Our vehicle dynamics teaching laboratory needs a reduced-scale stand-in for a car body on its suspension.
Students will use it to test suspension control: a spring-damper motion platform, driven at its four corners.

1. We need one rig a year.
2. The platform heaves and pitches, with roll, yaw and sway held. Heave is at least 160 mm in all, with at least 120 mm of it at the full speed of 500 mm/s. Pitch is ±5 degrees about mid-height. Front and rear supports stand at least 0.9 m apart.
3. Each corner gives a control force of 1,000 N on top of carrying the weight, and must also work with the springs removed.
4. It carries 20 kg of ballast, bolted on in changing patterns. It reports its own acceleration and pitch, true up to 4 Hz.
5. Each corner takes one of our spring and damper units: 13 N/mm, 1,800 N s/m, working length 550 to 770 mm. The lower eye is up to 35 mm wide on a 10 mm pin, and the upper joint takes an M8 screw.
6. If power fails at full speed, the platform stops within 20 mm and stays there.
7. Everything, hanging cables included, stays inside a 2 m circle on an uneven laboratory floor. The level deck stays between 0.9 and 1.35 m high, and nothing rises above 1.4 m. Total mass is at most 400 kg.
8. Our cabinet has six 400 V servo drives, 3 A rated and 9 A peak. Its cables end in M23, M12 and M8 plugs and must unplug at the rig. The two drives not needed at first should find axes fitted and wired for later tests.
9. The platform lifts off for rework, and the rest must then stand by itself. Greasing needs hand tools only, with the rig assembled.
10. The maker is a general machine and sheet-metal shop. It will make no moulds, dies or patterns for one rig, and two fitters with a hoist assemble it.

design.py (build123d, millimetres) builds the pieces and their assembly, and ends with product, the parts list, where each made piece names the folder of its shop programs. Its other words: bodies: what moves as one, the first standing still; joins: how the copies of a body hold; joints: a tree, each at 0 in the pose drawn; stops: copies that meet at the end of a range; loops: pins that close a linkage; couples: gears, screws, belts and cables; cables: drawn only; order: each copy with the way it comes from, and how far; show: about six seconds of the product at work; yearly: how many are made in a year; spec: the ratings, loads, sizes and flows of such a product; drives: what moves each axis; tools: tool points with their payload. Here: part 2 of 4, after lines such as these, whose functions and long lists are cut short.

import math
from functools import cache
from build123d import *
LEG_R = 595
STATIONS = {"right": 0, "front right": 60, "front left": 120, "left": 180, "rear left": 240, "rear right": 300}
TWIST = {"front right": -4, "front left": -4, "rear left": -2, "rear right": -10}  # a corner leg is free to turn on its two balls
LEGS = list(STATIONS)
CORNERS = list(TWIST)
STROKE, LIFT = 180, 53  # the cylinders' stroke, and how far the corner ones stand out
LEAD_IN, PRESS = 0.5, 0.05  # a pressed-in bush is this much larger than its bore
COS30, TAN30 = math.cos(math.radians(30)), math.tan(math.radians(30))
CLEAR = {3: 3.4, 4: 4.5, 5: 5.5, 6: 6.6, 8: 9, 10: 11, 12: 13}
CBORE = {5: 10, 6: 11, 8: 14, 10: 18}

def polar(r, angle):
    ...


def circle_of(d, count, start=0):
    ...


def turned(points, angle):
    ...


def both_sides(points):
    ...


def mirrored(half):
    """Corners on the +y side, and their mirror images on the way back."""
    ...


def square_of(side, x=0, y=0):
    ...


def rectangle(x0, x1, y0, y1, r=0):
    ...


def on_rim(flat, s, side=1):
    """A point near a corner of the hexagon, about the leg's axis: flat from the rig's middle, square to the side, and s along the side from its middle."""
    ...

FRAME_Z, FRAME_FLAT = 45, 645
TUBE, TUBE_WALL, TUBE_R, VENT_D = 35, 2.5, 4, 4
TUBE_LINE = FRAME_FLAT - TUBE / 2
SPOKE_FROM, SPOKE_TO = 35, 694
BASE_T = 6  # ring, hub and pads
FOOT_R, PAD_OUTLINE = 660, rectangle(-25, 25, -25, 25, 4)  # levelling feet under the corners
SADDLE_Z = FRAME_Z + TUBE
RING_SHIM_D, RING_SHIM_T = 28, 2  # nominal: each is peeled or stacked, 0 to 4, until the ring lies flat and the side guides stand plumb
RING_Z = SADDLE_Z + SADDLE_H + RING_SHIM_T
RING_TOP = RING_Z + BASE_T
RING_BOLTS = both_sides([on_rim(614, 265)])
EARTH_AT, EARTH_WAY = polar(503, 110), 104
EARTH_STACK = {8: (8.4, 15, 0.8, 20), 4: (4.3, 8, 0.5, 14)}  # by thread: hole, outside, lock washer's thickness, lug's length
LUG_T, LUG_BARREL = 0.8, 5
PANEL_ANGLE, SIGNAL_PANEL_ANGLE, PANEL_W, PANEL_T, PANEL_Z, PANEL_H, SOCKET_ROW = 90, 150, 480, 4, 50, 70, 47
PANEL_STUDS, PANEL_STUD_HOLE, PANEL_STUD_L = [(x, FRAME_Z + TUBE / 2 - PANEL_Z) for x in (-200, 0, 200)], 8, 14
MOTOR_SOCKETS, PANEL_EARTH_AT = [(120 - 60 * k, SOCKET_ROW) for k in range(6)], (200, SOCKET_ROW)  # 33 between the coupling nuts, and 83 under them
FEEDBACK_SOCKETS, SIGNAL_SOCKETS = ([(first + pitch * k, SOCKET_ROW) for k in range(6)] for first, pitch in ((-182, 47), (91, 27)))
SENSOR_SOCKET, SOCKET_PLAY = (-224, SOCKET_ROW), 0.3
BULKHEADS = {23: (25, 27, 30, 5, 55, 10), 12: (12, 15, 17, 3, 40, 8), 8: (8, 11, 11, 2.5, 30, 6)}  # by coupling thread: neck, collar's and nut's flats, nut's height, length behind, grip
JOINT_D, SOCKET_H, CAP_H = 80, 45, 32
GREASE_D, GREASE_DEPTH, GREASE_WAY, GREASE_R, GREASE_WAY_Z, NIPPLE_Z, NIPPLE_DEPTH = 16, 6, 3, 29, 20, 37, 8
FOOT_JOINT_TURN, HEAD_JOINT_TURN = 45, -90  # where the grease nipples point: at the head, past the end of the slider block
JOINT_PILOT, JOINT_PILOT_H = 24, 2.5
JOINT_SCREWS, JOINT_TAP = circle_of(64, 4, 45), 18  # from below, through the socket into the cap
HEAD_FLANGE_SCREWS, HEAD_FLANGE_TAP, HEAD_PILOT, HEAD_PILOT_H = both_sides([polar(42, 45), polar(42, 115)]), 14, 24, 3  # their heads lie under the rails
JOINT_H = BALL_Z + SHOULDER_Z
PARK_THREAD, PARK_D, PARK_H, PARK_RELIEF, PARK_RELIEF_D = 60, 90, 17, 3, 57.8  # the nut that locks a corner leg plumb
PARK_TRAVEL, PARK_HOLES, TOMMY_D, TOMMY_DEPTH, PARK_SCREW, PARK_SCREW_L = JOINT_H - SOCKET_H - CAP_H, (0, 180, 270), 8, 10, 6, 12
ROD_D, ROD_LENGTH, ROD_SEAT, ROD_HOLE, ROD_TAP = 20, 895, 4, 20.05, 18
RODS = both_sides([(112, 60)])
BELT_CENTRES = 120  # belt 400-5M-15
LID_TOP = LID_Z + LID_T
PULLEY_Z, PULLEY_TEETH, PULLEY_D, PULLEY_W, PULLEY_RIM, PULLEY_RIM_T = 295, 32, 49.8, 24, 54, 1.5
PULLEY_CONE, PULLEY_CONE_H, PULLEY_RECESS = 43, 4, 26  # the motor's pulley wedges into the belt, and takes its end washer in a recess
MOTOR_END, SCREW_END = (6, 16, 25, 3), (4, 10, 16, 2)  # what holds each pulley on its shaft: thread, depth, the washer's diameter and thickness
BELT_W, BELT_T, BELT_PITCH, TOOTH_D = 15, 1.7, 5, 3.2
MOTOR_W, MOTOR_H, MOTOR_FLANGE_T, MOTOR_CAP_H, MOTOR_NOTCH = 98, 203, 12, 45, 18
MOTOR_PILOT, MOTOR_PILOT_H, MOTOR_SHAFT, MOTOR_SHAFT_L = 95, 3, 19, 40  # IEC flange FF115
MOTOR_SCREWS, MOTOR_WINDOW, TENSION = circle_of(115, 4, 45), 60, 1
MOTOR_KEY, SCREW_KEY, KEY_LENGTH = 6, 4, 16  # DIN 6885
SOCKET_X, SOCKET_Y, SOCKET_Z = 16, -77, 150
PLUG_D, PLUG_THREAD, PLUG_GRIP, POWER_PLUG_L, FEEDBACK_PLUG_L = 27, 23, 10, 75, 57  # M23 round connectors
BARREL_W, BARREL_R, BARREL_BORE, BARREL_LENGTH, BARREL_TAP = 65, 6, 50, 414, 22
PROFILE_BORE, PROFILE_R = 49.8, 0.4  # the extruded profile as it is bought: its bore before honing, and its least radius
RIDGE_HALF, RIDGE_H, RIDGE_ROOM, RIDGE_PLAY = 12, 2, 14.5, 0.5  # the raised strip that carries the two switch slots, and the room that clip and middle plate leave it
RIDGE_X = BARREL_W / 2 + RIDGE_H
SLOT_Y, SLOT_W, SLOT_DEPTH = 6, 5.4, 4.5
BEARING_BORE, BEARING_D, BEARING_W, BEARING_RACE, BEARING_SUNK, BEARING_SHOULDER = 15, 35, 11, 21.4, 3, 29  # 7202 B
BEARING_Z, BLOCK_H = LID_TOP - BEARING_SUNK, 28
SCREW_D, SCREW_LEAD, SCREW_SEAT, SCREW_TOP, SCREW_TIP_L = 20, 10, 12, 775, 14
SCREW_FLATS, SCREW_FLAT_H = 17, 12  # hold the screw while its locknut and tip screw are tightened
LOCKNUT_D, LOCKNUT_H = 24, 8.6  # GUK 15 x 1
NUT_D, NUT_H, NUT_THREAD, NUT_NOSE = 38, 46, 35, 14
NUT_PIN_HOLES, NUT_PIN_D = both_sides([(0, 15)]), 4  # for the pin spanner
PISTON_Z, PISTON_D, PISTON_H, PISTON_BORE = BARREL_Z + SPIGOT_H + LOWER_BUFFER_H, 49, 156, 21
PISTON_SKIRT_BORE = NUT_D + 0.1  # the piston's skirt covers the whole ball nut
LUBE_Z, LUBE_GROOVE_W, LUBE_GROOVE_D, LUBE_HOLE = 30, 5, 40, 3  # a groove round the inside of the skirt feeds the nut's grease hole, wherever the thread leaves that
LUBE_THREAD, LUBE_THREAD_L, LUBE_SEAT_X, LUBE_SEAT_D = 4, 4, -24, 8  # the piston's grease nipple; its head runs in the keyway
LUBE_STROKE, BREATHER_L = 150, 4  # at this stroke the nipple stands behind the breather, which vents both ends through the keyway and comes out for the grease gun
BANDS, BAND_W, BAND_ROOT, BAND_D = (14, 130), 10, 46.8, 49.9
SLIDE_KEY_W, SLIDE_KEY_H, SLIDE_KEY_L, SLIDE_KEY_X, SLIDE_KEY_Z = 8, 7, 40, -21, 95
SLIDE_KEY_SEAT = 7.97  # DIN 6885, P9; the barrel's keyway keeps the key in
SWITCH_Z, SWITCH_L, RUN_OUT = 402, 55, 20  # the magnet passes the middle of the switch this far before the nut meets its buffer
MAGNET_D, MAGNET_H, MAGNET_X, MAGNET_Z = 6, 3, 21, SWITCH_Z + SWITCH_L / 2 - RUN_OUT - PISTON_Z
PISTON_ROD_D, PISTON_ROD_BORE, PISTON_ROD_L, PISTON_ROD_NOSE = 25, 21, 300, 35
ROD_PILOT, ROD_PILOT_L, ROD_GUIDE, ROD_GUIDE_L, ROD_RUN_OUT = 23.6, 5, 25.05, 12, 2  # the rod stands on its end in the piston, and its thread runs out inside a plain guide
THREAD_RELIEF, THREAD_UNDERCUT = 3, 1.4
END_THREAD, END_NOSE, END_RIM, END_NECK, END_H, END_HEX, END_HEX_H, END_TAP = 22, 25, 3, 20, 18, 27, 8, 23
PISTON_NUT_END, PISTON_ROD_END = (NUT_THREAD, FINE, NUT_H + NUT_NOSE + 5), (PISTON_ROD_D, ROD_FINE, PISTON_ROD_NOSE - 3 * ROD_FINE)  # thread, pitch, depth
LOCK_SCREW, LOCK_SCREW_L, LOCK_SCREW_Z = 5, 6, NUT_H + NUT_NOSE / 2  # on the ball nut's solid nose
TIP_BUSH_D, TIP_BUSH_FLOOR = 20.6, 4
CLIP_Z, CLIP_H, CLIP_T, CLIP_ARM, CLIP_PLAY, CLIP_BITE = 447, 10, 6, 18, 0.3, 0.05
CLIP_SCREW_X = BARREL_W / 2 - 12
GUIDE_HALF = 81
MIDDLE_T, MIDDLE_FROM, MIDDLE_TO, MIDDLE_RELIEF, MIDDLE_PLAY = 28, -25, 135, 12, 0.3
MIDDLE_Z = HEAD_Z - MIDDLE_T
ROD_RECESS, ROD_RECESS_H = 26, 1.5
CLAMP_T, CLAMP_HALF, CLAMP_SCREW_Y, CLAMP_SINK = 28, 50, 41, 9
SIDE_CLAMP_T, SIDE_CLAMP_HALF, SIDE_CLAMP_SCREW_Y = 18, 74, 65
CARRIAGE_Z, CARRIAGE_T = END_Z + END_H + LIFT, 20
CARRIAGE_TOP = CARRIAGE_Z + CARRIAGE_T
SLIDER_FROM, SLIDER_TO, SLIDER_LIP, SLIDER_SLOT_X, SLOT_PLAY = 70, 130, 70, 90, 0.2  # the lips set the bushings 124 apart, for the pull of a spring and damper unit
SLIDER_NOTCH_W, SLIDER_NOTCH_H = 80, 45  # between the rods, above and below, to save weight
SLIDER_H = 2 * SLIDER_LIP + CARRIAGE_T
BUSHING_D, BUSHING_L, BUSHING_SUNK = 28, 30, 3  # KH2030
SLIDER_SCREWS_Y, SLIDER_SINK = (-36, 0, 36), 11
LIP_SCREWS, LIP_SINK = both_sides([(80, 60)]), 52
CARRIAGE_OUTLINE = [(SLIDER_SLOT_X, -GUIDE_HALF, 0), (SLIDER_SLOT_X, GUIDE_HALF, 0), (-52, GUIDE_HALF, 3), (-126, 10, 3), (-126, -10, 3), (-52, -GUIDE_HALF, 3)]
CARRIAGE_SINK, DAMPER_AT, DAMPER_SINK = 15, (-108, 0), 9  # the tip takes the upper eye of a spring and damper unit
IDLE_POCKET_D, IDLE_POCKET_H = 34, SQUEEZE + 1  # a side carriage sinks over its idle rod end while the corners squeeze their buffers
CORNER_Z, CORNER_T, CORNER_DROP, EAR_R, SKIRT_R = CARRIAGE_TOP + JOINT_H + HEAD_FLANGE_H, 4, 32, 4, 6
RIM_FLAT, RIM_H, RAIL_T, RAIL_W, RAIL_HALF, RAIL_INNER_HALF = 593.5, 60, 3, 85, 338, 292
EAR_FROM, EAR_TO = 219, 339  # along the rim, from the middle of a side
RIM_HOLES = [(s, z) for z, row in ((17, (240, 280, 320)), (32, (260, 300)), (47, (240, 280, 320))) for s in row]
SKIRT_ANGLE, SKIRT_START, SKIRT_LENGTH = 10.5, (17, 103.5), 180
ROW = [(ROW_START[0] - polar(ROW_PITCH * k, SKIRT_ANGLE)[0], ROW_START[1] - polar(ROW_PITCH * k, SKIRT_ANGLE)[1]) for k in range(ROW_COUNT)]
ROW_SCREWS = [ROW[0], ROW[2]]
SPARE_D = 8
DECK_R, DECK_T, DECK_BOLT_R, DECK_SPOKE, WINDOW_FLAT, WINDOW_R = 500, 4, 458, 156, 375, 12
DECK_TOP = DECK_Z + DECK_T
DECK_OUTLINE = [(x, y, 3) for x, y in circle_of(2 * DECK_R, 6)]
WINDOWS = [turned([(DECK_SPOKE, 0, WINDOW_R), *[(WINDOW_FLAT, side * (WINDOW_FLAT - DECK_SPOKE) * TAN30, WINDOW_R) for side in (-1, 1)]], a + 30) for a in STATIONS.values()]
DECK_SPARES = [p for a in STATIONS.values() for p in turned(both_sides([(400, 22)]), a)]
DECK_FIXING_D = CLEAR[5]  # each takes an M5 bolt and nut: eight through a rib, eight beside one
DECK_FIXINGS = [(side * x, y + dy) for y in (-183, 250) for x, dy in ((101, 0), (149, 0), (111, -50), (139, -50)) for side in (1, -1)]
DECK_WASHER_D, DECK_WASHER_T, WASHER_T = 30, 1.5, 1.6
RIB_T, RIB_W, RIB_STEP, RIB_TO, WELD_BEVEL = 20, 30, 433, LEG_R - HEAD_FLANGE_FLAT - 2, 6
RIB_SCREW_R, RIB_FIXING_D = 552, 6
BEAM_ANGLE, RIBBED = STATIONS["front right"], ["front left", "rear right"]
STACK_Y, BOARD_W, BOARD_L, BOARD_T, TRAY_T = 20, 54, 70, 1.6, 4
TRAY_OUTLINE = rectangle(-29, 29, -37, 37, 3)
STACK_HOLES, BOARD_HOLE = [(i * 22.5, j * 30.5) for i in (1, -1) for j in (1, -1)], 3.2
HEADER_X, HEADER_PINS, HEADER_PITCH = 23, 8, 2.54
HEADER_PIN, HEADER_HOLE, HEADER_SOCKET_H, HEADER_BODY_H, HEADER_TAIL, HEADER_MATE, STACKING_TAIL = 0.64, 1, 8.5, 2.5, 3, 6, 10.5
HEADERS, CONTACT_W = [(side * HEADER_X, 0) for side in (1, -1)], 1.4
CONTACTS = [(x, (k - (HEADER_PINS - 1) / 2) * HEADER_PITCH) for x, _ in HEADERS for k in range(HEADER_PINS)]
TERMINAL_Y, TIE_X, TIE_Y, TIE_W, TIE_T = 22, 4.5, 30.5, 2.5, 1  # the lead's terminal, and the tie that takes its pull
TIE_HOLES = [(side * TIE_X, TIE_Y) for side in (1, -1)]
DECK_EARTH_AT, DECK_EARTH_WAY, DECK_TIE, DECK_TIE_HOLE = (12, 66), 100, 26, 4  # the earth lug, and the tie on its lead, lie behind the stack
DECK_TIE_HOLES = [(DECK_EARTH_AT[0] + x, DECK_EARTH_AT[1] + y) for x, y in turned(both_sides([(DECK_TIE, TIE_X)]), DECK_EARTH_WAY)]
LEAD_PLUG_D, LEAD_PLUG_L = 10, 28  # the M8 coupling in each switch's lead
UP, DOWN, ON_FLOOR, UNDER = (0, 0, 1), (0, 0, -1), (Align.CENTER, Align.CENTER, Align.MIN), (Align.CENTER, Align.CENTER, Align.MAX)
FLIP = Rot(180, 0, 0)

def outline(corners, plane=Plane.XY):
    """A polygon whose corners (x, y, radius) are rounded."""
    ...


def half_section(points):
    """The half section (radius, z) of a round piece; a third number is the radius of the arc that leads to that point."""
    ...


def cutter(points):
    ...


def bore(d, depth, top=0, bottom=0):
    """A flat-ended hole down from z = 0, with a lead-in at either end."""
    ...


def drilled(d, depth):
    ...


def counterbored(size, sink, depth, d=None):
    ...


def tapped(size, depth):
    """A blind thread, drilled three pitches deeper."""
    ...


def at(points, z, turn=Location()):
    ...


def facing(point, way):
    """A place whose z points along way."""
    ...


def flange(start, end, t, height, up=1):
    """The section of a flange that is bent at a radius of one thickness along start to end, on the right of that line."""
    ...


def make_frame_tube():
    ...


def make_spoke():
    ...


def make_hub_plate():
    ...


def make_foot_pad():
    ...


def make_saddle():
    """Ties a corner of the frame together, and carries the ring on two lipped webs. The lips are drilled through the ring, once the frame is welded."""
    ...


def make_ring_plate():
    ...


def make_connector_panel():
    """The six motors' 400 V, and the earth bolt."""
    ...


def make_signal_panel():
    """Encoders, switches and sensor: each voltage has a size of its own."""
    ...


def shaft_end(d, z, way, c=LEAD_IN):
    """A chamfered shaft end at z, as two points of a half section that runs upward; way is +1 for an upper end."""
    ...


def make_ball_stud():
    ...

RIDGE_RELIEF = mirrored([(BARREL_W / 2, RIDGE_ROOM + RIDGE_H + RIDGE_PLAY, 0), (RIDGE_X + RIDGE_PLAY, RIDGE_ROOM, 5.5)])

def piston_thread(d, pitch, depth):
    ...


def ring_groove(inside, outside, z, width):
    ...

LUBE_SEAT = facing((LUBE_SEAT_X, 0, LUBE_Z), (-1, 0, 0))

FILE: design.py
def make_guide_piston():
    """Grease goes from its nipple into the groove in its skirt, and from there into the ball nut."""
    with BuildPart() as p:
        Cylinder(PISTON_D / 2, PISTON_H, align=ON_FLOOR)
        chamfer(p.edges().filter_by(GeomType.CIRCLE), 1)
        Hole(PISTON_BORE / 2)
        for z in BANDS:
            revolve(ring_groove(BAND_ROOT, 2 * PISTON_D, z, BAND_W), Axis.Z, mode=Mode.SUBTRACT)
        with Locations(FLIP):
            add(piston_thread(*PISTON_NUT_END), mode=Mode.SUBTRACT)
            add(bore(PISTON_SKIRT_BORE, NUT_H, LEAD_IN), mode=Mode.SUBTRACT)
        revolve(ring_groove(NUT_D, LUBE_GROOVE_D, LUBE_Z - LUBE_GROOVE_W / 2, LUBE_GROOVE_W), Axis.Z, mode=Mode.SUBTRACT)
        with Locations(LUBE_SEAT):
            Cylinder(LUBE_SEAT_D / 2, LUBE_SEAT_D, align=ON_FLOOR, mode=Mode.SUBTRACT)
            add(bore(LUBE_THREAD, PISTON_D / 2), mode=Mode.SUBTRACT)
        with Locations((0, 0, PISTON_H)):
            add(piston_thread(*PISTON_ROD_END), mode=Mode.SUBTRACT)
            add(bore(ROD_GUIDE, ROD_GUIDE_L, LEAD_IN), mode=Mode.SUBTRACT)
        with BuildSketch(Plane.YZ.offset(SLIDE_KEY_X)):
            with Locations((0, SLIDE_KEY_Z)):
                SlotOverall(SLIDE_KEY_L, SLIDE_KEY_SEAT, rotation=90)
        extrude(amount=-SLIDE_KEY_H, mode=Mode.SUBTRACT)
        with Locations(facing((MAGNET_X, 0, MAGNET_Z), (-1, 0, 0))):
            add(bore(MAGNET_D + 0.1, 2 * MAGNET_H), mode=Mode.SUBTRACT)
        with Locations(facing((0, PISTON_D / 2, LOCK_SCREW_Z), (0, 1, 0))):
            add(bore(LOCK_SCREW, PISTON_D / 2), mode=Mode.SUBTRACT)
    return p.part


def fine_nose(d, length):
    """A fine thread with its relief, under a shoulder at z = 0."""
    root = (d - THREAD_UNDERCUT) / 2
    return [*shaft_end(d, -length, -1, THREAD_UNDERCUT / 2), (d / 2, -THREAD_RELIEF), (root, -THREAD_RELIEF), (root, 0)]


PISTON_ROD_TAP = END_NOSE + 3  # the tube's bore is this thread's core
ROD_THREAD_FROM, ROD_THREAD_TO = ROD_PILOT_L - PISTON_ROD_NOSE, ROD_RUN_OUT - ROD_GUIDE_L
ROD_NOSE = [(ROD_PILOT / 2, -PISTON_ROD_NOSE), (ROD_PILOT / 2, ROD_THREAD_FROM), (PISTON_ROD_D / 2, ROD_THREAD_FROM + (PISTON_ROD_D - ROD_PILOT) / 2)]


def make_piston_rod():
    """The thread is cut on the full tube, without a relief: 97 mm2, 51 MPa at the drive's peak. It is tightened to 30 N m in a split soft clamp."""
    top = PISTON_ROD_L
    with BuildPart() as p:
        revolve(half_section([(PISTON_ROD_BORE / 2, -PISTON_ROD_NOSE), *ROD_NOSE, *shaft_end(PISTON_ROD_D, top, 1),
                              (END_THREAD / 2, top), (END_THREAD / 2, top - PISTON_ROD_TAP), (PISTON_ROD_BORE / 2, top - PISTON_ROD_TAP)]), Axis.Z)
    return p.part


END_BLANK = 30  # the hexagon's corners are turned to this


def make_rod_end():
    neck = END_H - END_HEX_H
    with BuildPart() as p:
        revolve(half_section([(0, -END_NOSE), *fine_nose(END_THREAD, END_NOSE), (PISTON_ROD_D / 2, 0), (PISTON_ROD_D / 2, END_RIM), (END_NECK / 2, END_RIM), (END_NECK / 2, neck),
                              (END_BLANK / 2, neck), *shaft_end(END_BLANK, END_H, 1, 1.5), (0, END_H)]), Axis.Z)
        with BuildSketch(Plane.XY.offset(neck)):
            Circle(END_BLANK)
            RegularPolygon(END_HEX / 2, 6, major_radius=False, mode=Mode.SUBTRACT)
        extrude(amount=END_HEX_H, mode=Mode.SUBTRACT)
        with Locations((0, 0, END_H)):
            add(tapped(12, END_TAP), mode=Mode.SUBTRACT)
    return p.part


TIP_BUSH_H = SCREW_TIP_L - 1 + TIP_BUSH_FLOOR


def make_tip_bush():
    """Steadies the ball screw's free end inside the piston rod."""
    with BuildPart() as p:
        Cylinder(TIP_BUSH_D / 2, TIP_BUSH_H, align=ON_FLOOR)
        chamfer(p.edges().filter_by(GeomType.CIRCLE), 1)
        Hole(CLEAR[6] / 2)
        with Locations(FLIP):
            add(bore(SCREW_SEAT, TIP_BUSH_H - TIP_BUSH_FLOOR), mode=Mode.SUBTRACT)
    return p.part


CLIP_IN, CLIP_OUT, CLIP_TIP = BARREL_W / 2 + CLIP_PLAY, BARREL_W / 2 + CLIP_T, BARREL_W / 2 - CLIP_ARM
CLIP_FRONT = RIDGE_X + CLIP_T
CLIP_OUTLINE = [*mirrored([(CLIP_TIP, CLIP_OUT, 1), (CLIP_OUT, CLIP_OUT, 5), (CLIP_OUT, RIDGE_ROOM + CLIP_T, 5.5), (CLIP_FRONT, RIDGE_ROOM, 3)])[::-1],
                (CLIP_TIP, CLIP_IN, 0), (BARREL_W / 2, CLIP_IN, 4.5), *RIDGE_RELIEF, (BARREL_W / 2, -CLIP_IN, 4.5), (CLIP_TIP, -CLIP_IN, 0)]
CLIP_SCREWS = [*[((CLIP_SCREW_X, side * CLIP_OUT, CLIP_H / 2), (0, side, 0)) for side in (1, -1)], ((CLIP_FRONT, SLOT_Y, CLIP_H / 2), (1, 0, 0))]


def make_switch_clip():
    """Two set screws hold it on the barrel, the third holds the switch in its slot."""
    with BuildPart() as p:
        extrude(outline(CLIP_OUTLINE), CLIP_H, UP)
        with Locations(*[facing(*place) for place in CLIP_SCREWS]):
            add(bore(4, CLIP_T), mode=Mode.SUBTRACT)
    return p.part


# ---------------------------------------------------------------- middle plate and carriage
JAW = BARREL_W / 2 + MIDDLE_PLAY
MIDDLE_OUTLINE = [*rectangle(MIDDLE_FROM, MIDDLE_TO, -GUIDE_HALF, GUIDE_HALF), (MIDDLE_FROM, JAW, 0), (BARREL_W / 2, JAW, 0), *RIDGE_RELIEF, (BARREL_W / 2, -JAW, 0), (MIDDLE_FROM, -JAW, 0)]
MIDDLE_RELIEFS, CLAMP_TAP = both_sides([(BARREL_W / 2, JAW)]), 22
CLAMP_HOLES = [(MIDDLE_FROM, side * y, MIDDLE_T / 2) for y in (CLAMP_SCREW_Y, SIDE_CLAMP_SCREW_Y) for side in (1, -1)]


def make_middle_plate():
    with BuildPart() as p:
        extrude(outline(MIDDLE_OUTLINE), MIDDLE_T, UP)
        with Locations(*MIDDLE_RELIEFS):
            Hole(MIDDLE_RELIEF / 2)
        with Locations(*at(RODS, MIDDLE_T)):
            add(bore(ROD_HOLE, MIDDLE_T, 0, LEAD_IN), mode=Mode.SUBTRACT)
            add(bore(ROD_RECESS, ROD_RECESS_H), mode=Mode.SUBTRACT)
        with Locations(*[facing(place, (-1, 0, 0)) for place in CLAMP_HOLES]):
            add(tapped(8, CLAMP_TAP), mode=Mode.SUBTRACT)
    return p.part


CLAMP_OUTLINE, CLAMP_SCREWS = rectangle(-MIDDLE_T / 2, MIDDLE_T / 2, -CLAMP_HALF, CLAMP_HALF), both_sides([(0, CLAMP_SCREW_Y)])


def make_barrel_clamp():
    with BuildPart() as p:
        extrude(outline(CLAMP_OUTLINE), CLAMP_T, UP)
        with Locations(*at(CLAMP_SCREWS, CLAMP_T)):
            add(counterbored(8, CLAMP_SINK, CLAMP_T), mode=Mode.SUBTRACT)
    return p.part


SIDE_CLAMP_OUTLINE, SIDE_CLAMP_SCREWS = rectangle(-MIDDLE_T / 2, MIDDLE_T / 2, -SIDE_CLAMP_HALF, SIDE_CLAMP_HALF), both_sides([(0, SIDE_CLAMP_SCREW_Y)])


def make_side_clamp():
    """The side legs' clamp is longer, and its screw heads lie in open slots."""
    with BuildPart() as p:
        extrude(outline(SIDE_CLAMP_OUTLINE), SIDE_CLAMP_T, UP)
        with BuildSketch(Plane.XY.offset(SIDE_CLAMP_T)):
            with Locations(*both_sides([(0, SIDE_CLAMP_HALF)])):
                SlotCenterToCenter(2 * (SIDE_CLAMP_HALF - SIDE_CLAMP_SCREW_Y), CBORE[8], rotation=90)
        extrude(amount=-CLAMP_SINK, mode=Mode.SUBTRACT)
        with Locations(*SIDE_CLAMP_SCREWS):
            Hole(CLEAR[8] / 2)
    return p.part


SLIDER_OUTLINE = rectangle(SLIDER_FROM, SLIDER_TO, -GUIDE_HALF, GUIDE_HALF)
SLIDER_SLOT = rectangle(SLIDER_FROM, SLIDER_SLOT_X, SLIDER_LIP - SLOT_PLAY, SLIDER_LIP + CARRIAGE_T)


def make_slider_block():
    with BuildPart() as p:
        extrude(outline(SLIDER_OUTLINE), SLIDER_H, UP)
        extrude(outline(SLIDER_SLOT, Plane.XZ), GUIDE_HALF, both=True, mode=Mode.SUBTRACT)
        for z, align in ((0, ON_FLOOR), (SLIDER_H, UNDER)):
            with Locations((SLIDER_TO, 0, z)):
                Box(2 * SLIDER_TO, SLIDER_NOTCH_W, SLIDER_NOTCH_H, align=align, mode=Mode.SUBTRACT)
        with Locations(*at(RODS, SLIDER_H)):
            add(bore(BUSHING_D, SLIDER_H, LEAD_IN, LEAD_IN), mode=Mode.SUBTRACT)
        with Locations(*at(LIP_SCREWS, SLIDER_H)):
            add(counterbored(6, LIP_SINK, SLIDER_LIP), mode=Mode.SUBTRACT)
        with Locations(*[facing((SLIDER_TO, y, SLIDER_H / 2), (1, 0, 0)) for y in SLIDER_SCREWS_Y]):
            add(counterbored(10, SLIDER_SINK, SLIDER_TO - SLIDER_SLOT_X), mode=Mode.SUBTRACT)
    return p.part


CARRIAGE_TAP = 25


def make_carriage_plate():
    """The screw in its middle draws it onto the rod end."""
    with BuildPart() as p:
        extrude(outline(CARRIAGE_OUTLINE), CARRIAGE_T, UP)
        Hole(CLEAR[12] / 2)
        with Locations((0, 0, CARRIAGE_T)):
            add(bore(JOINT_PILOT, CARRIAGE_SINK, LEAD_IN), mode=Mode.SUBTRACT)
        with Locations(*JOINT_SCREWS):
            Hole(CLEAR[6] / 2)
        with Locations(*LIP_SCREWS):
            Hole(6 / 2)
        with Locations((*DAMPER_AT, CARRIAGE_T)):
            add(counterbored(8, DAMPER_SINK, CARRIAGE_T), mode=Mode.SUBTRACT)
        with Locations(*[facing((SLIDER_SLOT_X, y, CARRIAGE_T / 2), (1, 0, 0)) for y in SLIDER_SCREWS_Y]):
            add(tapped(10, CARRIAGE_TAP), mode=Mode.SUBTRACT)
    return p.part


def make_side_carriage_plate():
    """The same plate, with a pocket underneath for the idle rod end."""
    with BuildPart() as p:
        add(make_carriage_plate())
        with Locations(FLIP):
            add(bore(IDLE_POCKET_D, IDLE_POCKET_H, LEAD_IN), mode=Mode.SUBTRACT)
    return p.part


# ---------------------------------------------------------------- platform
def on_rail(x, y):
    """Where a point of the corner plate lies on the rail that covers it."""
    flat, s = turned([(x + LEG_R, y)], -30)[0]
    return -s, flat - RIM_FLAT


EAR_BEND, EAR_H = RIM_FLAT - CORNER_T, RIM_H + CORNER_T
SKIRT_END = (SKIRT_START[0] - polar(SKIRT_LENGTH, SKIRT_ANGLE)[0], SKIRT_START[1] - polar(SKIRT_LENGTH, SKIRT_ANGLE)[1])
CORNER_HALF = [on_rim(EAR_BEND, EAR_TO), on_rim(EAR_BEND, EAR_FROM), SKIRT_START, SKIRT_END]
CORNER_OUTLINE = mirrored(CORNER_HALF)
CORNER_BOLTS = [*both_sides(ROW_SCREWS), (DECK_BOLT_R - LEG_R, 0)]
CORNER_SPARES = both_sides([q for q in ROW if q not in ROW_SCREWS])
CORNER_FOLDS = ((0, EAR_H, 1, EAR_R), (2, CORNER_DROP, -1, SKIRT_R), (4, CORNER_DROP, -1, SKIRT_R), (6, EAR_H, 1, EAR_R))  # edge, height, up or down, corner radius
COUNTERSUNK = {5: (11.2, 5.8, 3), 6: (12, 6.6, 4)}  # ISO 10642 M5 and DIN 7991 M6: head, hole, key
RIB_SCREW_AT = (RIB_SCREW_R - LEG_R, 0)
CORNER_COUNTERSINKS = [(5, HEAD_FLANGE_SCREWS), (6, [RIB_SCREW_AT])]
CORNER_PILOT = HEAD_PILOT + 0.2


def make_corner_plate():
    """Two ears are bent up outside the rails, two skirts down."""
    t = CORNER_T
    with BuildPart() as p:
        extrude(outline(CORNER_OUTLINE), t, UP)
        for k, height, up, _ in CORNER_FOLDS:
            start, end = CORNER_OUTLINE[k], CORNER_OUTLINE[k + 1]
            extrude(flange(start, end, t, height, up), math.dist(start, end), Vector(*end) - Vector(*start))
        for level, r in ((-1, EAR_R), (0, SKIRT_R)):
            fillet(p.edges().group_by(Axis.Z)[level].group_by(SortBy.LENGTH)[0], r)
        with Locations(*at(CORNER_BOLTS, t)):
            add(bore(CLEAR[8], t), mode=Mode.SUBTRACT)
        Hole(CORNER_PILOT / 2)
        with Locations(*at(CORNER_SPARES, t)):
            add(bore(SPARE_D, t), mode=Mode.SUBTRACT)
        with Locations(*[facing((*on_rim(RIM_FLAT + t, s, side), t + z), (*polar(1, 30 * side), 0)) for s, z in RIM_HOLES for side in (1, -1)]):
            add(bore(SPARE_D, t), mode=Mode.SUBTRACT)
        for size, places in CORNER_COUNTERSINKS:
            head, hole, _ = COUNTERSUNK[size]
            with Locations(*at(places, t)):
                CounterSinkHole(hole / 2, head / 2, t, 90)
    return p.part


RAIL_OUTLINE = [(-RAIL_INNER_HALF, -RAIL_W), (RAIL_INNER_HALF, -RAIL_W), (RAIL_HALF, -2 * RAIL_T), (-RAIL_HALF, -2 * RAIL_T)]
RAIL_HOLES = [(side * s, y) for s, y in (on_rail(*q) for q in ROW[:3]) for side in (1, -1)]
RAIL_WALL_HOLES = [(side * s, z) for s, z in RIM_HOLES for side in (1, -1)]


def make_rim_rail():
    with BuildPart() as p:
        extrude(outline(RAIL_OUTLINE), RAIL_T, UP)
        extrude(flange(RAIL_OUTLINE[2], RAIL_OUTLINE[3], RAIL_T, RIM_H), 2 * RAIL_HALF, (-1, 0, 0))
        with Locations(*at(RAIL_HOLES, RAIL_T), *[facing((s, 0, z), (0, 1, 0)) for s, z in RAIL_WALL_HOLES]):
            add(bore(CLEAR[8], RAIL_T), mode=Mode.SUBTRACT)
    return p.part


DECK_CUT = [(CLEAR[8], circle_of(2 * DECK_BOLT_R, 6)), (SPARE_D, DECK_SPARES), (DECK_FIXING_D, DECK_FIXINGS), (DECK_TIE_HOLE, DECK_TIE_HOLES)]
DECK_TAPPED = [(3, [(x, y + STACK_Y) for x, y in STACK_HOLES]), (4, [DECK_EARTH_AT])]


def make_deck():
    with BuildPart() as p:
        with BuildSketch():
            add(outline(DECK_OUTLINE))
            for window in WINDOWS:
                add(outline(window), mode=Mode.SUBTRACT)
            for d, places in [*DECK_CUT, *DECK_TAPPED]:
                with Locations(*places):
                    Circle(d / 2, mode=Mode.SUBTRACT)
        extrude(amount=DECK_T)
    return p.part


def fixings_along(angle):
    """The deck's fixing holes that lie over the bar at this angle, in the bar's own frame."""
    return [(x, y) for x, y in turned(DECK_FIXINGS, -angle) if abs(y) < RIB_T / 2]


RIB_FROM, RIB_TAPPED = RIB_T / 2 / COS30, [(8, DECK_BOLT_R), (6, RIB_SCREW_R)]
BEAM_OUTLINE, BEAM_FIXINGS = rectangle(-RIB_TO, RIB_TO, -RIB_T / 2, RIB_T / 2), fixings_along(BEAM_ANGLE)
RIB_OUTLINE = [(RIB_FROM + RIB_T / 2 * TAN30, -RIB_T / 2), (RIB_TO, -RIB_T / 2), (RIB_TO, RIB_T / 2), (RIB_FROM - RIB_T / 2 * TAN30, RIB_T / 2)]
RIB_FIXINGS = [(x, y) for leg in RIBBED for x, y in fixings_along(STATIONS[leg]) if x > 0]  # the front and the rear pattern: both ribs are alike

SIDE_RIB_OUTLINE = [*mirrored([(RIB_FROM + RIB_W / 2 * TAN30, RIB_W / 2), (RIB_TO, RIB_W / 2)])[::-1], (RIB_FROM, 0)]


def star_bar(corners, depth, fixings=(), ends=(1,)):
    """Its top is z = 0. An outer end is stepped to pass under a corner plate, and tapped for two screws; an inner end is bevelled above and below for its weld."""
    with BuildPart() as p:
        extrude(outline(corners), depth, DOWN)
        if len(ends) == 1:
            chamfer(p.edges().filter_by(Axis.Z, reverse=True).filter_by_position(Axis.X, 0, RIB_W), WELD_BEVEL)
        for end in ends:
            extrude(outline(rectangle(*sorted((end * RIB_STEP, end * LEG_R)), -RIB_W, RIB_W)), CORNER_T, DOWN, mode=Mode.SUBTRACT)
            for size, r in RIB_TAPPED:
                with Locations((end * r, 0)):
                    Hole(size / 2)
        for place in fixings:
            with Locations(place):
                Hole(RIB_FIXING_D / 2)
    return p.part


def make_deck_beam():
    """Runs through, from the front right to the rear left corner."""
    return star_bar(BEAM_OUTLINE, RIB_W, BEAM_FIXINGS, ends=(1, -1))


def make_deck_rib():
    """Mitred to the side of the beam."""
    return star_bar(RIB_OUTLINE, RIB_W, RIB_FIXINGS)


def make_side_rib():
    """Its point lies between the beam and a deck rib; it carries a side corner and its carriage."""
    return star_bar(SIDE_RIB_OUTLINE, RIB_T)


def make_sensor_tray():
    with BuildPart() as p:
        extrude(outline(TRAY_OUTLINE), TRAY_T, UP)
        with Locations(*STACK_HOLES):
            Hole(CLEAR[3] / 2)
    return p.part


def bare_board(holes):
    with BuildPart() as p:
        Box(BOARD_W, BOARD_L, BOARD_T, align=ON_FLOOR)
        with Locations(*holes):
            Hole(BOARD_HOLE / 2)
        with Locations(*CONTACTS):
            Hole(HEADER_HOLE / 2)
    return p.part


def make_controller_board():
    return bare_board(STACK_HOLES)


def make_output_board():
    return bare_board(STACK_HOLES)


def make_sensor_board():
    return bare_board(STACK_HOLES + TIE_HOLES)


# ---------------------------------------------------------------- bought parts
CAP_HEAD = {3: (5.5, 2.5), 4: (7, 3), 5: (8.5, 4), 6: (10, 5), 8: (13, 6), 10: (16, 8), 12: (18, 10)}  # ISO 4762: head, key


def hexagon(flats, z):
    with BuildSketch(Plane.XY.offset(z)) as sketch:
        RegularPolygon(flats / 2, 6, major_radius=False)
    return sketch.sketch


@cache
def make_cap_screw(size, length):
    head, key = CAP_HEAD[size]
    with BuildPart() as p:
        revolve(half_section([(0, -length), *shaft_end(size, -length, -1, min(0.6, 0.12 * size)), (size / 2, 0), (head / 2, 0), *shaft_end(head, size, 1, 0.09 * size), (0, size)]), Axis.Z)
        extrude(hexagon(key, size), -0.55 * size, mode=Mode.SUBTRACT)
    return p.part


def make_countersunk_screw(size, length):
    head, _, key = COUNTERSUNK[size]
    with BuildPart() as p:
        revolve(half_section([(0, -length), *shaft_end(size, -length, -1), (size / 2, (size - head) / 2), (head / 2, 0), (0, 0)]), Axis.Z)
        extrude(hexagon(key, 0), -2.2, mode=Mode.SUBTRACT)
    return p.part


def make_button_screw(length):
    """ISO 7380 M4."""
    with BuildPart() as p:
        revolve(half_section([(0, -length), *shaft_end(4, -length, -1), (2, 0), (3.8, 0), (3.8, 0.35), (1.55, 2.2, 4.4), (0, 2.2)]), Axis.Z)
        extrude(hexagon(2.5, 2.2), -1.3, mode=Mode.SUBTRACT)
    return p.part


def make_breather():
    with BuildPart() as p:
        revolve(half_section([(0, -BREATHER_L), *shaft_end(6, -BREATHER_L, -1), (3, 0), (4.5, 0), *shaft_end(9, 3, 1), (0, 3)]), Axis.Z)
        extrude(hexagon(3, 3), -2.5, mode=Mode.SUBTRACT)
    return p.part


def make_weld_stud():
    """ISO 13918 PT M6."""
    with BuildPart() as p:
        revolve(half_section([(0, 0), (3.75, 0), (3.75, 1), (3, 1), *shaft_end(6, PANEL_STUD_L, 1), (0, PANEL_STUD_L)]), Axis.Z)
    return p.part


def make_flange_nut():
    """DIN 6923 M6."""
    with BuildPart() as p:
        extrude(hexagon(10, 0), 6)
        Cone(7.1, 5.8, 1.6, align=ON_FLOOR)
        Hole(6 / 2)
    return p.part


@cache
def make_set_screw(size, length):
    with BuildPart() as p:
        revolve(half_section([(0, -length), *shaft_end(size, -length, -1), (size / 2, 0), (0, 0)]), Axis.Z)
        extrude(hexagon(size / 2, 0), -2.5, mode=Mode.SUBTRACT)
    return p.part


def make_hexagon_bolt(size, length, flats, height):
    with BuildPart() as p:
        extrude(hexagon(flats, 0), height)
        Cylinder(size / 2, length, align=UNDER)
    return p.part


def make_nut(size, flats, height):
    with BuildPart() as p:
        extrude(hexagon(flats, 0), height)
        Hole(size / 2)
    return p.part


def make_lock_nut(size, flats, height, overall):
    """ISO 7040, with its nylon collar."""
    with BuildPart() as p:
        extrude(hexagon(flats, 0), height)
        Cylinder(flats / 2 - 0.5, overall, align=ON_FLOOR)
        Hole(size / 2)
    return p.part


def make_ring(inside, outside, height):
    """Washers, spacers, buffers, bands and plain bushes."""
    with BuildPart() as p:
        Cylinder(outside / 2, height, align=ON_FLOOR)
        Hole(inside / 2)
    return p.part


def make_pin(d, length):
    with BuildPart() as p:
        Cylinder(d / 2, length, align=ON_FLOOR)
        chamfer(p.edges().filter_by(GeomType.CIRCLE), 0.2)
    return p.part


FOOT_STEM = 56


def make_levelling_foot():
    with BuildPart() as p:
        revolve(half_section([(0, 0), (25, 0), (25, 6), (10, 16), (6, 16), (6, FOOT_STEM), (0, FOOT_STEM)]), Axis.Z)
    return p.part


def make_earth_lug(size):
    hole, outside, _, length = EARTH_STACK[size]
    with BuildPart() as p:
        with BuildSketch():
            Circle(outside / 2)
            Rectangle(length, LUG_BARREL, align=(Align.MIN, Align.CENTER))
            Circle(hole / 2, mode=Mode.SUBTRACT)
        extrude(amount=LUG_T)
        with Locations(facing((length, 0, LUG_BARREL / 2), (1, 0, 0))):
            Cylinder(LUG_BARREL / 2, 8, align=UNDER)
    return p.part


def make_cable_tie(plate, lead):
    """Round a lead and through two holes of a plate, whose underside is z = 0."""
    half, top = TIE_X - TIE_T / 2, plate + lead
    with BuildPart() as p:
        extrude(outline(rectangle(-half - TIE_T, half + TIE_T, -TIE_T, top + TIE_T, TIE_T), Plane.XZ), TIE_W / 2, both=True)
        extrude(outline(rectangle(-half, half, 0, top), Plane.XZ), TIE_W / 2, both=True, mode=Mode.SUBTRACT)
        with Locations((half, 0, top + TIE_T - 4)):
            Box(4, 4.5, 4, align=(Align.MIN, Align.CENTER, Align.MIN))
    return p.part


def make_grease_nipple():
    """DIN 71412 B: the head leans 45 degrees toward x."""
    with BuildPart() as p:
        Cylinder(3, 5.5, align=UNDER)
        extrude(hexagon(9, 0), 10)
        with Locations(facing((0, 0, 5.5), (1, 0, 1))):
            add(cutter([(0, 0), (3.2, 0), (3.2, 7), (2.2, 9), (2.2, 11.5), (3.25, 13), (3.25, 14), (2, 16.5), (0, 16.5)]))
    return p.part


def make_funnel_nipple():
    """DIN 3405 A, for a pointed nozzle; its ball and spring are left out."""
    with BuildPart() as p:
        extrude(hexagon(5, 0), 2.5)
        Cylinder(LUBE_THREAD / 2, LUBE_THREAD_L, align=UNDER)
        with Locations((0, 0, 2.5)):
            CounterSinkHole(0.75, 2, counter_sink_angle=120)
    return p.part


def make_key(width, height, length):
    """DIN 6885 A, standing along z with its seat at x = 0."""
    with BuildPart() as p:
        with BuildSketch(Plane.YZ):
            SlotOverall(length, width, rotation=90)
        extrude(amount=height)
    return p.part


def key_seat(shaft, key):
    """How far a key's underside lies from the axis of its shaft."""
    return shaft / 2 - {4: 2.5, 6: 3.5}[key]


KEY_Z, PULLEY_RECESS_H = PULLEY_Z + 14, LID_TOP - MOTOR_SHAFT_L - PULLEY_Z


def make_pulley(shaft, key, flanged):
    """The screw's pulley guides the belt; the motor's is plain, so that the motor lifts out of the belt, and the belt comes out through the hatch."""
    with BuildPart() as p:
        with BuildSketch():
            Circle(PULLEY_D / 2)
            with PolarLocations(PULLEY_D / 2 - 0.6, PULLEY_TEETH):
                Circle(TOOTH_D / 2, mode=Mode.SUBTRACT)
        extrude(amount=PULLEY_W)
        if flanged:
            with Locations((0, 0, 0), (0, 0, PULLEY_W - PULLEY_RIM_T)):
                Cylinder(PULLEY_RIM / 2, PULLEY_RIM_T, align=ON_FLOOR)
        else:
            revolve(half_section([(PULLEY_CONE / 2, 0), (PULLEY_D / 2 + 0.5, 0), (PULLEY_D / 2 + 0.5, PULLEY_CONE_H)]), Axis.Z, mode=Mode.SUBTRACT)
            Cylinder(PULLEY_RECESS / 2, PULLEY_RECESS_H, align=ON_FLOOR, mode=Mode.SUBTRACT)
        Hole(shaft / 2)
        Box(key_seat(shaft, key) + key + 0.2, key, PULLEY_W, align=(Align.MIN, Align.CENTER, Align.MIN), mode=Mode.SUBTRACT)
        with Locations(facing((0, 0, KEY_Z - PULLEY_Z), (-1, 0, 0))):
            add(bore(4, PULLEY_RIM / 2), mode=Mode.SUBTRACT)
    return p.part


def make_belt():
    with BuildPart() as p:
        with BuildSketch():
            SlotCenterToCenter(BELT_CENTRES, PULLEY_D + 2 * BELT_T, rotation=90)
            SlotCenterToCenter(BELT_CENTRES, PULLEY_D, rotation=90, mode=Mode.SUBTRACT)
            with GridLocations(PULLEY_D - 1, BELT_PITCH, 2, 18):
                Circle(TOOTH_D / 2 - 0.1)  # teeth on the free runs only
        extrude(amount=BELT_W)
    return p.part


def motor_section(width, z, bevel):
    with BuildSketch(Plane.XY.offset(z)) as sketch:
        Rectangle(width, width)
        with Locations(*square_of(MOTOR_W)):
            RectangleRounded(2 * MOTOR_NOTCH, 2 * MOTOR_NOTCH, 9, mode=Mode.SUBTRACT)
        chamfer([v for v in sketch.vertices() if max(abs(v.X), abs(v.Y)) > width / 2 - 0.01], bevel)
    return sketch.sketch


def rotor_section(gap):
    """Shaft, magnet core, brake disc and encoder disc."""
    r = MOTOR_SHAFT / 2
    steps = [(r, 25), (26, 25), (26, 125), (r, 125), (r, 145), (32, 145), (32, 151), (r, 151), (r, 178), (18, 178), (18, 182)]
    return [(x + (gap if x > r else gap / 10), z + (gap if k % 4 > 1 else -gap)) for k, (x, z) in enumerate(steps)] + [(0, 182 + gap)]


def make_motor():
    cap = MOTOR_H - MOTOR_CAP_H
    with BuildPart() as p:
        extrude(outline(rectangle(-MOTOR_W / 2, MOTOR_W / 2, -MOTOR_W / 2, MOTOR_W / 2, 8)), MOTOR_FLANGE_T, UP)
        Cylinder(MOTOR_PILOT / 2, MOTOR_PILOT_H, align=UNDER)
        extrude(motor_section(MOTOR_W, MOTOR_FLANGE_T, 6), cap - MOTOR_FLANGE_T - 1)
        extrude(motor_section(MOTOR_W - 2, cap - 1, 6), 1)
        extrude(motor_section(MOTOR_W, cap, 3), MOTOR_CAP_H)
        with BuildSketch(Plane.XY.offset(MOTOR_H)):
            Circle(24)
            Circle(22.5, mode=Mode.SUBTRACT)
            with Locations(*square_of(56)):  # the cap's four sunk screws
                Circle(3.5)
                Circle(2.75, mode=Mode.SUBTRACT)
                RegularPolygon(1.25, 6, major_radius=False)
        extrude(amount=-1.5, mode=Mode.SUBTRACT)
        with Locations(*at(MOTOR_SCREWS, MOTOR_FLANGE_T)):
            add(bore(8 + 2 * TENSION, MOTOR_FLANGE_T), mode=Mode.SUBTRACT)
        for side in (1, -1):
            with Locations(Plane.XZ.offset(MOTOR_W / 2).location * Pos(side * SOCKET_X, SOCKET_Z + 31)):  # each elbow swivels in a screwed flange
                with Locations((0, 0, -1)):
                    Box(28, 28, 4, align=ON_FLOOR)
                Cylinder(10.5, 16, align=ON_FLOOR)
                with Locations(*square_of(21)):
                    Cylinder(2.5, 5.5, align=ON_FLOOR)
            elbow = [(SOCKET_Y + 13, SOCKET_Z + 18), (SOCKET_Y + 13, SOCKET_Z + 44, 2), (SOCKET_Y - 13, SOCKET_Z + 44, 5), (SOCKET_Y - 13, SOCKET_Z + 18)]
            extrude(outline(elbow, Plane.YZ.offset(side * SOCKET_X)), 13, both=True)
            with Locations((side * SOCKET_X, SOCKET_Y, SOCKET_Z)):
                Cylinder(12.5, 18, align=ON_FLOOR)
                Cylinder(PLUG_THREAD / 2, PLUG_GRIP, align=UNDER)
        revolve(half_section([(0, -MOTOR_PILOT_H), (rotor_section(1)[0][0], -MOTOR_PILOT_H), *rotor_section(1)]), Axis.Z, mode=Mode.SUBTRACT)
    return p.part


def make_motor_rotor():
    with BuildPart() as p:
        revolve(half_section([(0, -MOTOR_SHAFT_L), *shaft_end(MOTOR_SHAFT, -MOTOR_SHAFT_L, -1), *rotor_section(0)]), Axis.Z)
        with Locations((key_seat(MOTOR_SHAFT, MOTOR_KEY), 0, KEY_Z - LID_TOP)):
            add(make_key(MOTOR_KEY, MOTOR_KEY, KEY_LENGTH), mode=Mode.SUBTRACT)
        with Locations(Pos(0, 0, -MOTOR_SHAFT_L) * FLIP):
            add(tapped(*MOTOR_END[:2]), mode=Mode.SUBTRACT)  # DIN 332 centre hole
    return p.part


def make_plug(d, thread, grip, length):
    """A round cable plug with socket contacts; its fluted coupling nut ends at z = 0, and the cable leaves at -length."""
    r = d / 2
    with BuildPart() as p:
        revolve(half_section([(0, -length), (0.75 * r, -length), (0.9 * r, -0.96 * length), (0.9 * r, -0.8 * length), (0.8 * r, -0.8 * length), (0.8 * r, -0.74 * length),
                              (0.92 * r, -0.74 * length), (0.92 * r, -0.32 * length), (r, -0.3 * length), (r, 0), (thread / 2, 0), (thread / 2, -grip), (0, -grip)]), Axis.Z)
        with PolarLocations(1.08 * r, 10):
            Cylinder(0.14 * r, 0.26 * length, align=UNDER, mode=Mode.SUBTRACT)
        with Locations(*at(both_sides([(0, 1.82 * r)]), -0.8 * length)):
            Box(d, d, 0.2 * length, align=UNDER, mode=Mode.SUBTRACT)
    return p.part


def make_lead_plug():
    """M8, moulded onto a switch's lead, which leaves at LEAD_PLUG_L."""
    r = LEAD_PLUG_D / 2
    with BuildPart() as p:
        revolve(half_section([(0, -BULKHEADS[8][5]), (4, -BULKHEADS[8][5]), (4, 0), (r, 0), (r, 8), (r - 0.6, 8), (r - 0.6, 20), (2.6, LEAD_PLUG_L), (0, LEAD_PLUG_L)]), Axis.Z)
    return p.part


def neck_of(size):
    return PANEL_T + BULKHEADS[size][3] + 2


def make_bulkhead(size, pins):
    """A keyed receptacle on the end of one of the rig's cables. It passes through the panel from behind, at z = 0, and shows pins (diameter, places): the live side has the socket contacts."""
    neck, collar, _, _, length, grip = BULKHEADS[size]
    floor, mouth = neck_of(size), 0.4 * size
    with BuildPart() as p:
        revolve(half_section([(0, -length), (0.36 * collar, -length), (0.46 * collar, -0.9 * length), (0.46 * collar, 0), (neck / 2, 0), *([(neck / 2, floor), (size / 2, floor)] if neck > size else []),
                              (size / 2, floor + grip), (mouth, floor + grip), (mouth, floor), (0, floor)]), Axis.Z)
        extrude(hexagon(collar, 0), -6)
        with Locations((0, mouth, floor)):
            Box(size / 12, size / 10, grip, align=ON_FLOOR)
        for d, places in pins:
            with Locations(*at(places, floor)):
                Cylinder(d / 2, grip - 2, align=ON_FLOOR)
    return p.part


def make_bulkhead_nut(size):
    neck, _, flats, height, *_ = BULKHEADS[size]
    return make_nut(neck, flats, height)


SCREW_SHOULDER, SCREW_THREAD_Z = BEARING_Z + 2 * BEARING_W, BEARING_Z - LOCKNUT_H - 3


def make_ball_screw():
    """With its machined ends; the ball track is left plain."""
    tip = SCREW_TOP - SCREW_TIP_L
    with BuildPart() as p:
        revolve(half_section([(r, z - PULLEY_Z) for r, z in [
            (0, PULLEY_Z), *shaft_end(SCREW_SEAT, PULLEY_Z, -1), (SCREW_SEAT / 2, PULLEY_Z + PULLEY_W), *shaft_end(BEARING_BORE - 1.5, PULLEY_Z + PULLEY_W, -1, 0.3),
            (BEARING_BORE / 2 - 0.75, SCREW_THREAD_Z), (BEARING_BORE / 2, SCREW_THREAD_Z + 0.75), (BEARING_BORE / 2, SCREW_SHOULDER), (SCREW_D / 2, SCREW_SHOULDER), (SCREW_D / 2, tip),
            (SCREW_SEAT / 2 - 0.02, tip), *shaft_end(SCREW_SEAT - 0.04, SCREW_TOP, 1), (0, SCREW_TOP)]]), Axis.Z)
        with Locations(*at(both_sides([(0, SCREW_FLATS / 2 + 5)]), tip - PULLEY_Z)):
            Box(SCREW_D, 10, SCREW_FLAT_H, align=UNDER, mode=Mode.SUBTRACT)
        with Locations((0, 0, SCREW_TOP - PULLEY_Z)):
            add(tapped(6, 15), mode=Mode.SUBTRACT)
        with Locations((key_seat(SCREW_SEAT, SCREW_KEY), 0, KEY_Z - PULLEY_Z)):
            add(make_key(SCREW_KEY, SCREW_KEY, KEY_LENGTH), mode=Mode.SUBTRACT)
        with Locations(FLIP):
            add(tapped(*SCREW_END[:2]), mode=Mode.SUBTRACT)
    return p.part


def make_ball_nut():
    with BuildPart() as p:
        revolve(half_section([(0, 0), *shaft_end(NUT_D, 0, -1), (NUT_D / 2, NUT_H), (NUT_THREAD / 2, NUT_H), *shaft_end(NUT_THREAD, NUT_H + NUT_NOSE, 1, 1), (0, NUT_H + NUT_NOSE)]), Axis.Z)
        Hole(SCREW_D / 2 + 0.05)
        with Locations(facing((0, 0, LUBE_Z), (1, 0, 0))):
            add(bore(LUBE_HOLE, NUT_D), mode=Mode.SUBTRACT)
        with Locations(*at(NUT_PIN_HOLES, 0, FLIP)):
            add(drilled(NUT_PIN_D, NUT_PIN_D), mode=Mode.SUBTRACT)
    return p.part


def make_bearing_outer():
    """The outer ring, with the balls and seals that lie a little inside its faces."""
    inner, land = BEARING_RACE / 2, BEARING_D / 2 - 3.2
    with BuildPart() as p:
        revolve(half_section([(inner, 0.3), (land, 0.3), (land, 0), *shaft_end(BEARING_D, 0, -1, 0.3), *shaft_end(BEARING_D, BEARING_W, 1, 0.3),
                              (land, BEARING_W), (land, BEARING_W - 0.3), (inner, BEARING_W - 0.3)]), Axis.Z)
    return p.part


def make_locknut():
    with BuildPart() as p:
        add(make_ring(BEARING_BORE, LOCKNUT_D, LOCKNUT_H))
        with PolarLocations(LOCKNUT_D / 2, 4):
            Box(4, 4, 3 * LOCKNUT_H, mode=Mode.SUBTRACT)
    return p.part


def make_switch():
    with BuildPart() as p:
        Box(SLOT_DEPTH, SLOT_W - 0.4, SWITCH_L, align=(Align.MAX, Align.CENTER, Align.MIN))
        fillet(p.edges().filter_by(Axis.Z), PROFILE_R)
        with BuildSketch(Plane.YZ):  # its lamp's window, and its own sunk screw
            with Locations((0, 10)):
                SlotOverall(8, 3, rotation=90)
            with Locations((0, 30)):
                Circle(1.7)
                Circle(1.3, mode=Mode.SUBTRACT)
                RegularPolygon(0.75, 6, major_radius=False)
        extrude(amount=-0.5, mode=Mode.SUBTRACT)
    return p.part


def make_strip(height, contact):
    """The insulator of a pin or socket strip."""
    with BuildPart() as p:
        Box(HEADER_PITCH, HEADER_PINS * HEADER_PITCH, height, align=ON_FLOOR)
        with GridLocations(0, HEADER_PITCH, 1, HEADER_PINS):
            Box(contact, contact, height, align=ON_FLOOR, mode=Mode.SUBTRACT)
    return p.part


def make_socket_contact(tail):
    """It stands on a board; a long tail reaches through it into the socket strip below."""
    with BuildPart() as p:
        Box(CONTACT_W, CONTACT_W, HEADER_SOCKET_H, align=ON_FLOOR)
        Box(HEADER_PIN, HEADER_PIN, tail, align=UNDER)
        with Locations((0, 0, HEADER_SOCKET_H)):
            Box(HEADER_PIN, HEADER_PIN, HEADER_MATE + 0.5, align=UNDER, mode=Mode.SUBTRACT)
    return p.part


def make_pin_contact():
    with BuildPart() as p:
        Box(HEADER_PIN, HEADER_PIN, HEADER_TAIL + HEADER_BODY_H + HEADER_MATE, align=UNDER)
    return p.part


# ---------------------------------------------------------------- places
def station(leg, r=LEG_R):
    return Rot(0, 0, STATIONS[leg]) * Pos(r, 0, 0)


def frame_of(leg):
    return station(leg) * Rot(0, 0, TWIST.get(leg, 0))


def out(leg):
    """How far the leg's piston stands out."""
    return LIFT if leg in CORNERS else 0


def on_legs(piece, *places, legs=LEGS):
    return [frame_of(leg) * place * piece for leg in legs for place in places]


def on_pistons(piece, *places):
    return [frame_of(leg) * Pos(0, 0, out(leg)) * place * piece for leg in LEGS for place in places]


def on_corners(piece, *places, legs=LEGS):
    return [station(leg) * place * piece for leg in legs for place in places]


def on_sides(piece, *places):
    return [Rot(0, 0, angle - 60) * place * piece for angle in STATIONS.values() for place in places]


def z_at(z):
    return Pos(0, 0, z)


def foot_joint(leg):
    return station(leg) * z_at(RING_TOP) * Rot(0, 0, FOOT_JOINT_TURN)


def head_joint(leg):
    return frame_of(leg) * z_at(CARRIAGE_TOP) * Rot(0, 0, HEAD_JOINT_TURN)


def foot_joints(piece, *places):
    return [foot_joint(leg) * place * piece for leg in CORNERS for place in places]


def head_joints(piece, *places):
    return [head_joint(leg) * place * piece for leg in LEGS for place in places]


def all_joints(piece, *places):
    return head_joints(piece, *places) + foot_joints(piece, *places)


PANELS = PANEL, SIGNAL_PANEL = [Rot(0, 0, a) * Plane(origin=(FRAME_FLAT, 0, PANEL_Z), x_dir=(0, 1, 0), z_dir=(1, 0, 0)).location for a in (PANEL_ANGLE, SIGNAL_PANEL_ANGLE)]
MOTOR = Pos(0, -BELT_CENTRES, LID_TOP)
POWER_PLUG, FEEDBACK_PLUG = (MOTOR * Pos(side * SOCKET_X, SOCKET_Y, SOCKET_Z) for side in (-1, 1))
POWER_ORDER = ["right", "front left", "front right", "rear left", "rear right", "left"]
SIGNAL_ORDER = ["front left", "front right", "right", "left", "rear right", "rear left"]
POWER_PORTS, FEEDBACK_PORTS, SIGNAL_PORTS = ([panel * Pos(*sockets[order.index(leg)]) for leg in LEGS] for panel, sockets, order in (
    (PANEL, MOTOR_SOCKETS, POWER_ORDER), (SIGNAL_PANEL, FEEDBACK_SOCKETS, SIGNAL_ORDER), (SIGNAL_PANEL, SIGNAL_SOCKETS, SIGNAL_ORDER)))
SENSOR_PORT = SIGNAL_PANEL * Pos(*SENSOR_SOCKET)
# The couplings in the switches' leads hang in the ring's opening; z points back to the switch
COUPLINGS = {"right": facing((230, -60, 70), (2, 0, 1.5)), "front right": facing((60, 295, 105), (3, 1, 2)), "front left": facing((-155, 270, 115), (2, 1, 1.5)),
             "left": facing((-285, 65, 120), (-3, -1, 2)), "rear left": facing((-295, -95, 115), (-1, -3, 3)), "rear right": facing((55, -232, 40), (3, -1, 2))}
NIPPLE = Pos(JOINT_D / 2, 0, NIPPLE_Z) * Rot(0, 90, 0) * Rot(0, 0, 90)  # its head leans sideways, where the grease gun has room
PARK_Z, PARK_SCREW_AT = RING_TOP + JOINT_H, facing((0, PARK_THREAD / 2 + PARK_SCREW_L, PARK_H / 2), (0, 1, 0))
STACK = Pos(0, STACK_Y, 0)
# Faces that an earth lug is bolted to, the lug along x: over and under the ring, behind the panel, on the deck
RING_EARTH, UNDER_EARTH = Pos(*EARTH_AT, RING_TOP) * Rot(0, 0, EARTH_WAY), Pos(*EARTH_AT, RING_Z) * Rot(0, 0, EARTH_WAY) * FLIP
PANEL_EARTH, DECK_EARTH = PANEL * Pos(*PANEL_EARTH_AT) * Rot(0, 180, 0), Pos(*DECK_EARTH_AT, DECK_TOP) * Rot(0, 0, DECK_EARTH_WAY)
EARTH_FACES = [RING_EARTH, UNDER_EARTH, PANEL_EARTH]
CLAMP = Pos(-BARREL_W / 2, 0, MIDDLE_Z + MIDDLE_T / 2) * Rot(0, -90, 0)


def on_panels(piece, z):
    return [panel * place * piece for panel in PANELS for place in at(PANEL_STUDS, z)]


def on_ports(piece, ports, z=0):
    return [port * z_at(z) * piece for port in ports]


def on_stack(piece, points, *levels):
    return [STACK * place * piece for z in levels for place in at(points, z)]


def lug_on(face, size):
    return face * z_at(EARTH_STACK[size][2])


def over_lug(face, size):
    return lug_on(face, size) * z_at(LUG_T)


def set_screw_in(shaft, key, y):
    return facing((key_seat(shaft, key) + key + 8, y, KEY_Z), (1, 0, 0))


if __name__ == "__main__":
    screw = make_cap_screw
    hub_plate, levelling_foot, foot_nut = make_hub_plate(), make_levelling_foot(), make_nut(12, 18, 10.8)
    ball_stud, lock_nut, earth_bolt = make_ball_stud(), make_lock_nut(8, 13, 6.8, 9.2), make_hexagon_bolt(8, 20, 13, 5.3)
    lock_washer, earth_lug = make_ring(*EARTH_STACK[8][:3]), make_earth_lug(8)
    power_plug, feedback_plug = (make_plug(PLUG_D, PLUG_THREAD, PLUG_GRIP, length) for length in (POWER_PLUG_L, FEEDBACK_PLUG_L))
    washer, motor_end, screw_end = make_ring(8.4, 16, WASHER_T), Pos(0, -BELT_CENTRES, PULLEY_Z + PULLEY_RECESS_H) * FLIP, z_at(PULLEY_Z) * FLIP
    feet = [Location(), *[station(leg, FOOT_R) for leg in LEGS]]
    pad_z = FRAME_Z - BASE_T
    assembly = Compound(children=[
        *on_sides(make_frame_tube(), Pos(0, TUBE_LINE, FRAME_Z + TUBE / 2)),  # Frame tube
        *on_corners(make_spoke(), Pos(SPOKE_FROM - LEG_R, 0, FRAME_Z + TUBE / 2)),  # Spoke
        *[z_at(z) * hub_plate for z in (SADDLE_Z, pad_z)],  # Hub plate
        *on_corners(make_foot_pad(), Pos(FOOT_R - LEG_R, 0, pad_z)),  # Foot pad
        *on_corners(make_saddle(), z_at(SADDLE_Z)),  # Saddle
        *on_panels(make_weld_stud(), 0),  # Panel stud
        PANEL * make_connector_panel(),  # Connector panel-1
        SIGNAL_PANEL * make_signal_panel(),  # Signal panel-1
        *on_panels(make_flange_nut(), PANEL_T),  # Panel nut
        *[place * levelling_foot for place in feet],  # Levelling foot
        *[place * z_at(pad_z) * FLIP * foot_nut for place in feet],  # Foot nut
        *on_ports(make_bulkhead(23, [(2, [(0, 0), *circle_of(12, 4, 90)[1:]]), (1, circle_of(12, 4, 45))]), POWER_PORTS),  # Motor socket
        *on_ports(make_bulkhead(23, [(1, circle_of(12, 9) + circle_of(5, 3))]), FEEDBACK_PORTS),  # Feedback socket
        *on_ports(make_bulkhead_nut(23), POWER_PORTS + FEEDBACK_PORTS, PANEL_T),  # Socket nut
        *on_ports(make_bulkhead(8, [(1, circle_of(3.4, 3, 30))]), SIGNAL_PORTS),  # Signal socket
        *on_ports(make_bulkhead_nut(8), SIGNAL_PORTS, PANEL_T),  # Signal nut
        SENSOR_PORT * make_bulkhead(12, [(1, circle_of(5, 4, 45))]),  # Sensor socket-1
        SENSOR_PORT * z_at(PANEL_T) * make_bulkhead_nut(12),  # Sensor nut-1
        *on_ports(make_lead_plug(), COUPLINGS.values()),  # Signal plug
        *on_ports(make_plug(LEAD_PLUG_D, 8, BULKHEADS[8][5], LEAD_PLUG_L), COUPLINGS.values()),  # Lead socket
        *on_corners(make_ring(CLEAR[10], RING_SHIM_D, RING_SHIM_T), *at(RING_BOLTS, RING_Z - RING_SHIM_T)),  # Ring shim
        z_at(RING_Z) * make_ring_plate(),  # Ring plate-1
        *on_corners(make_ring(10.5, 20, 2), *at(RING_BOLTS, RING_TOP)),  # Ring washer
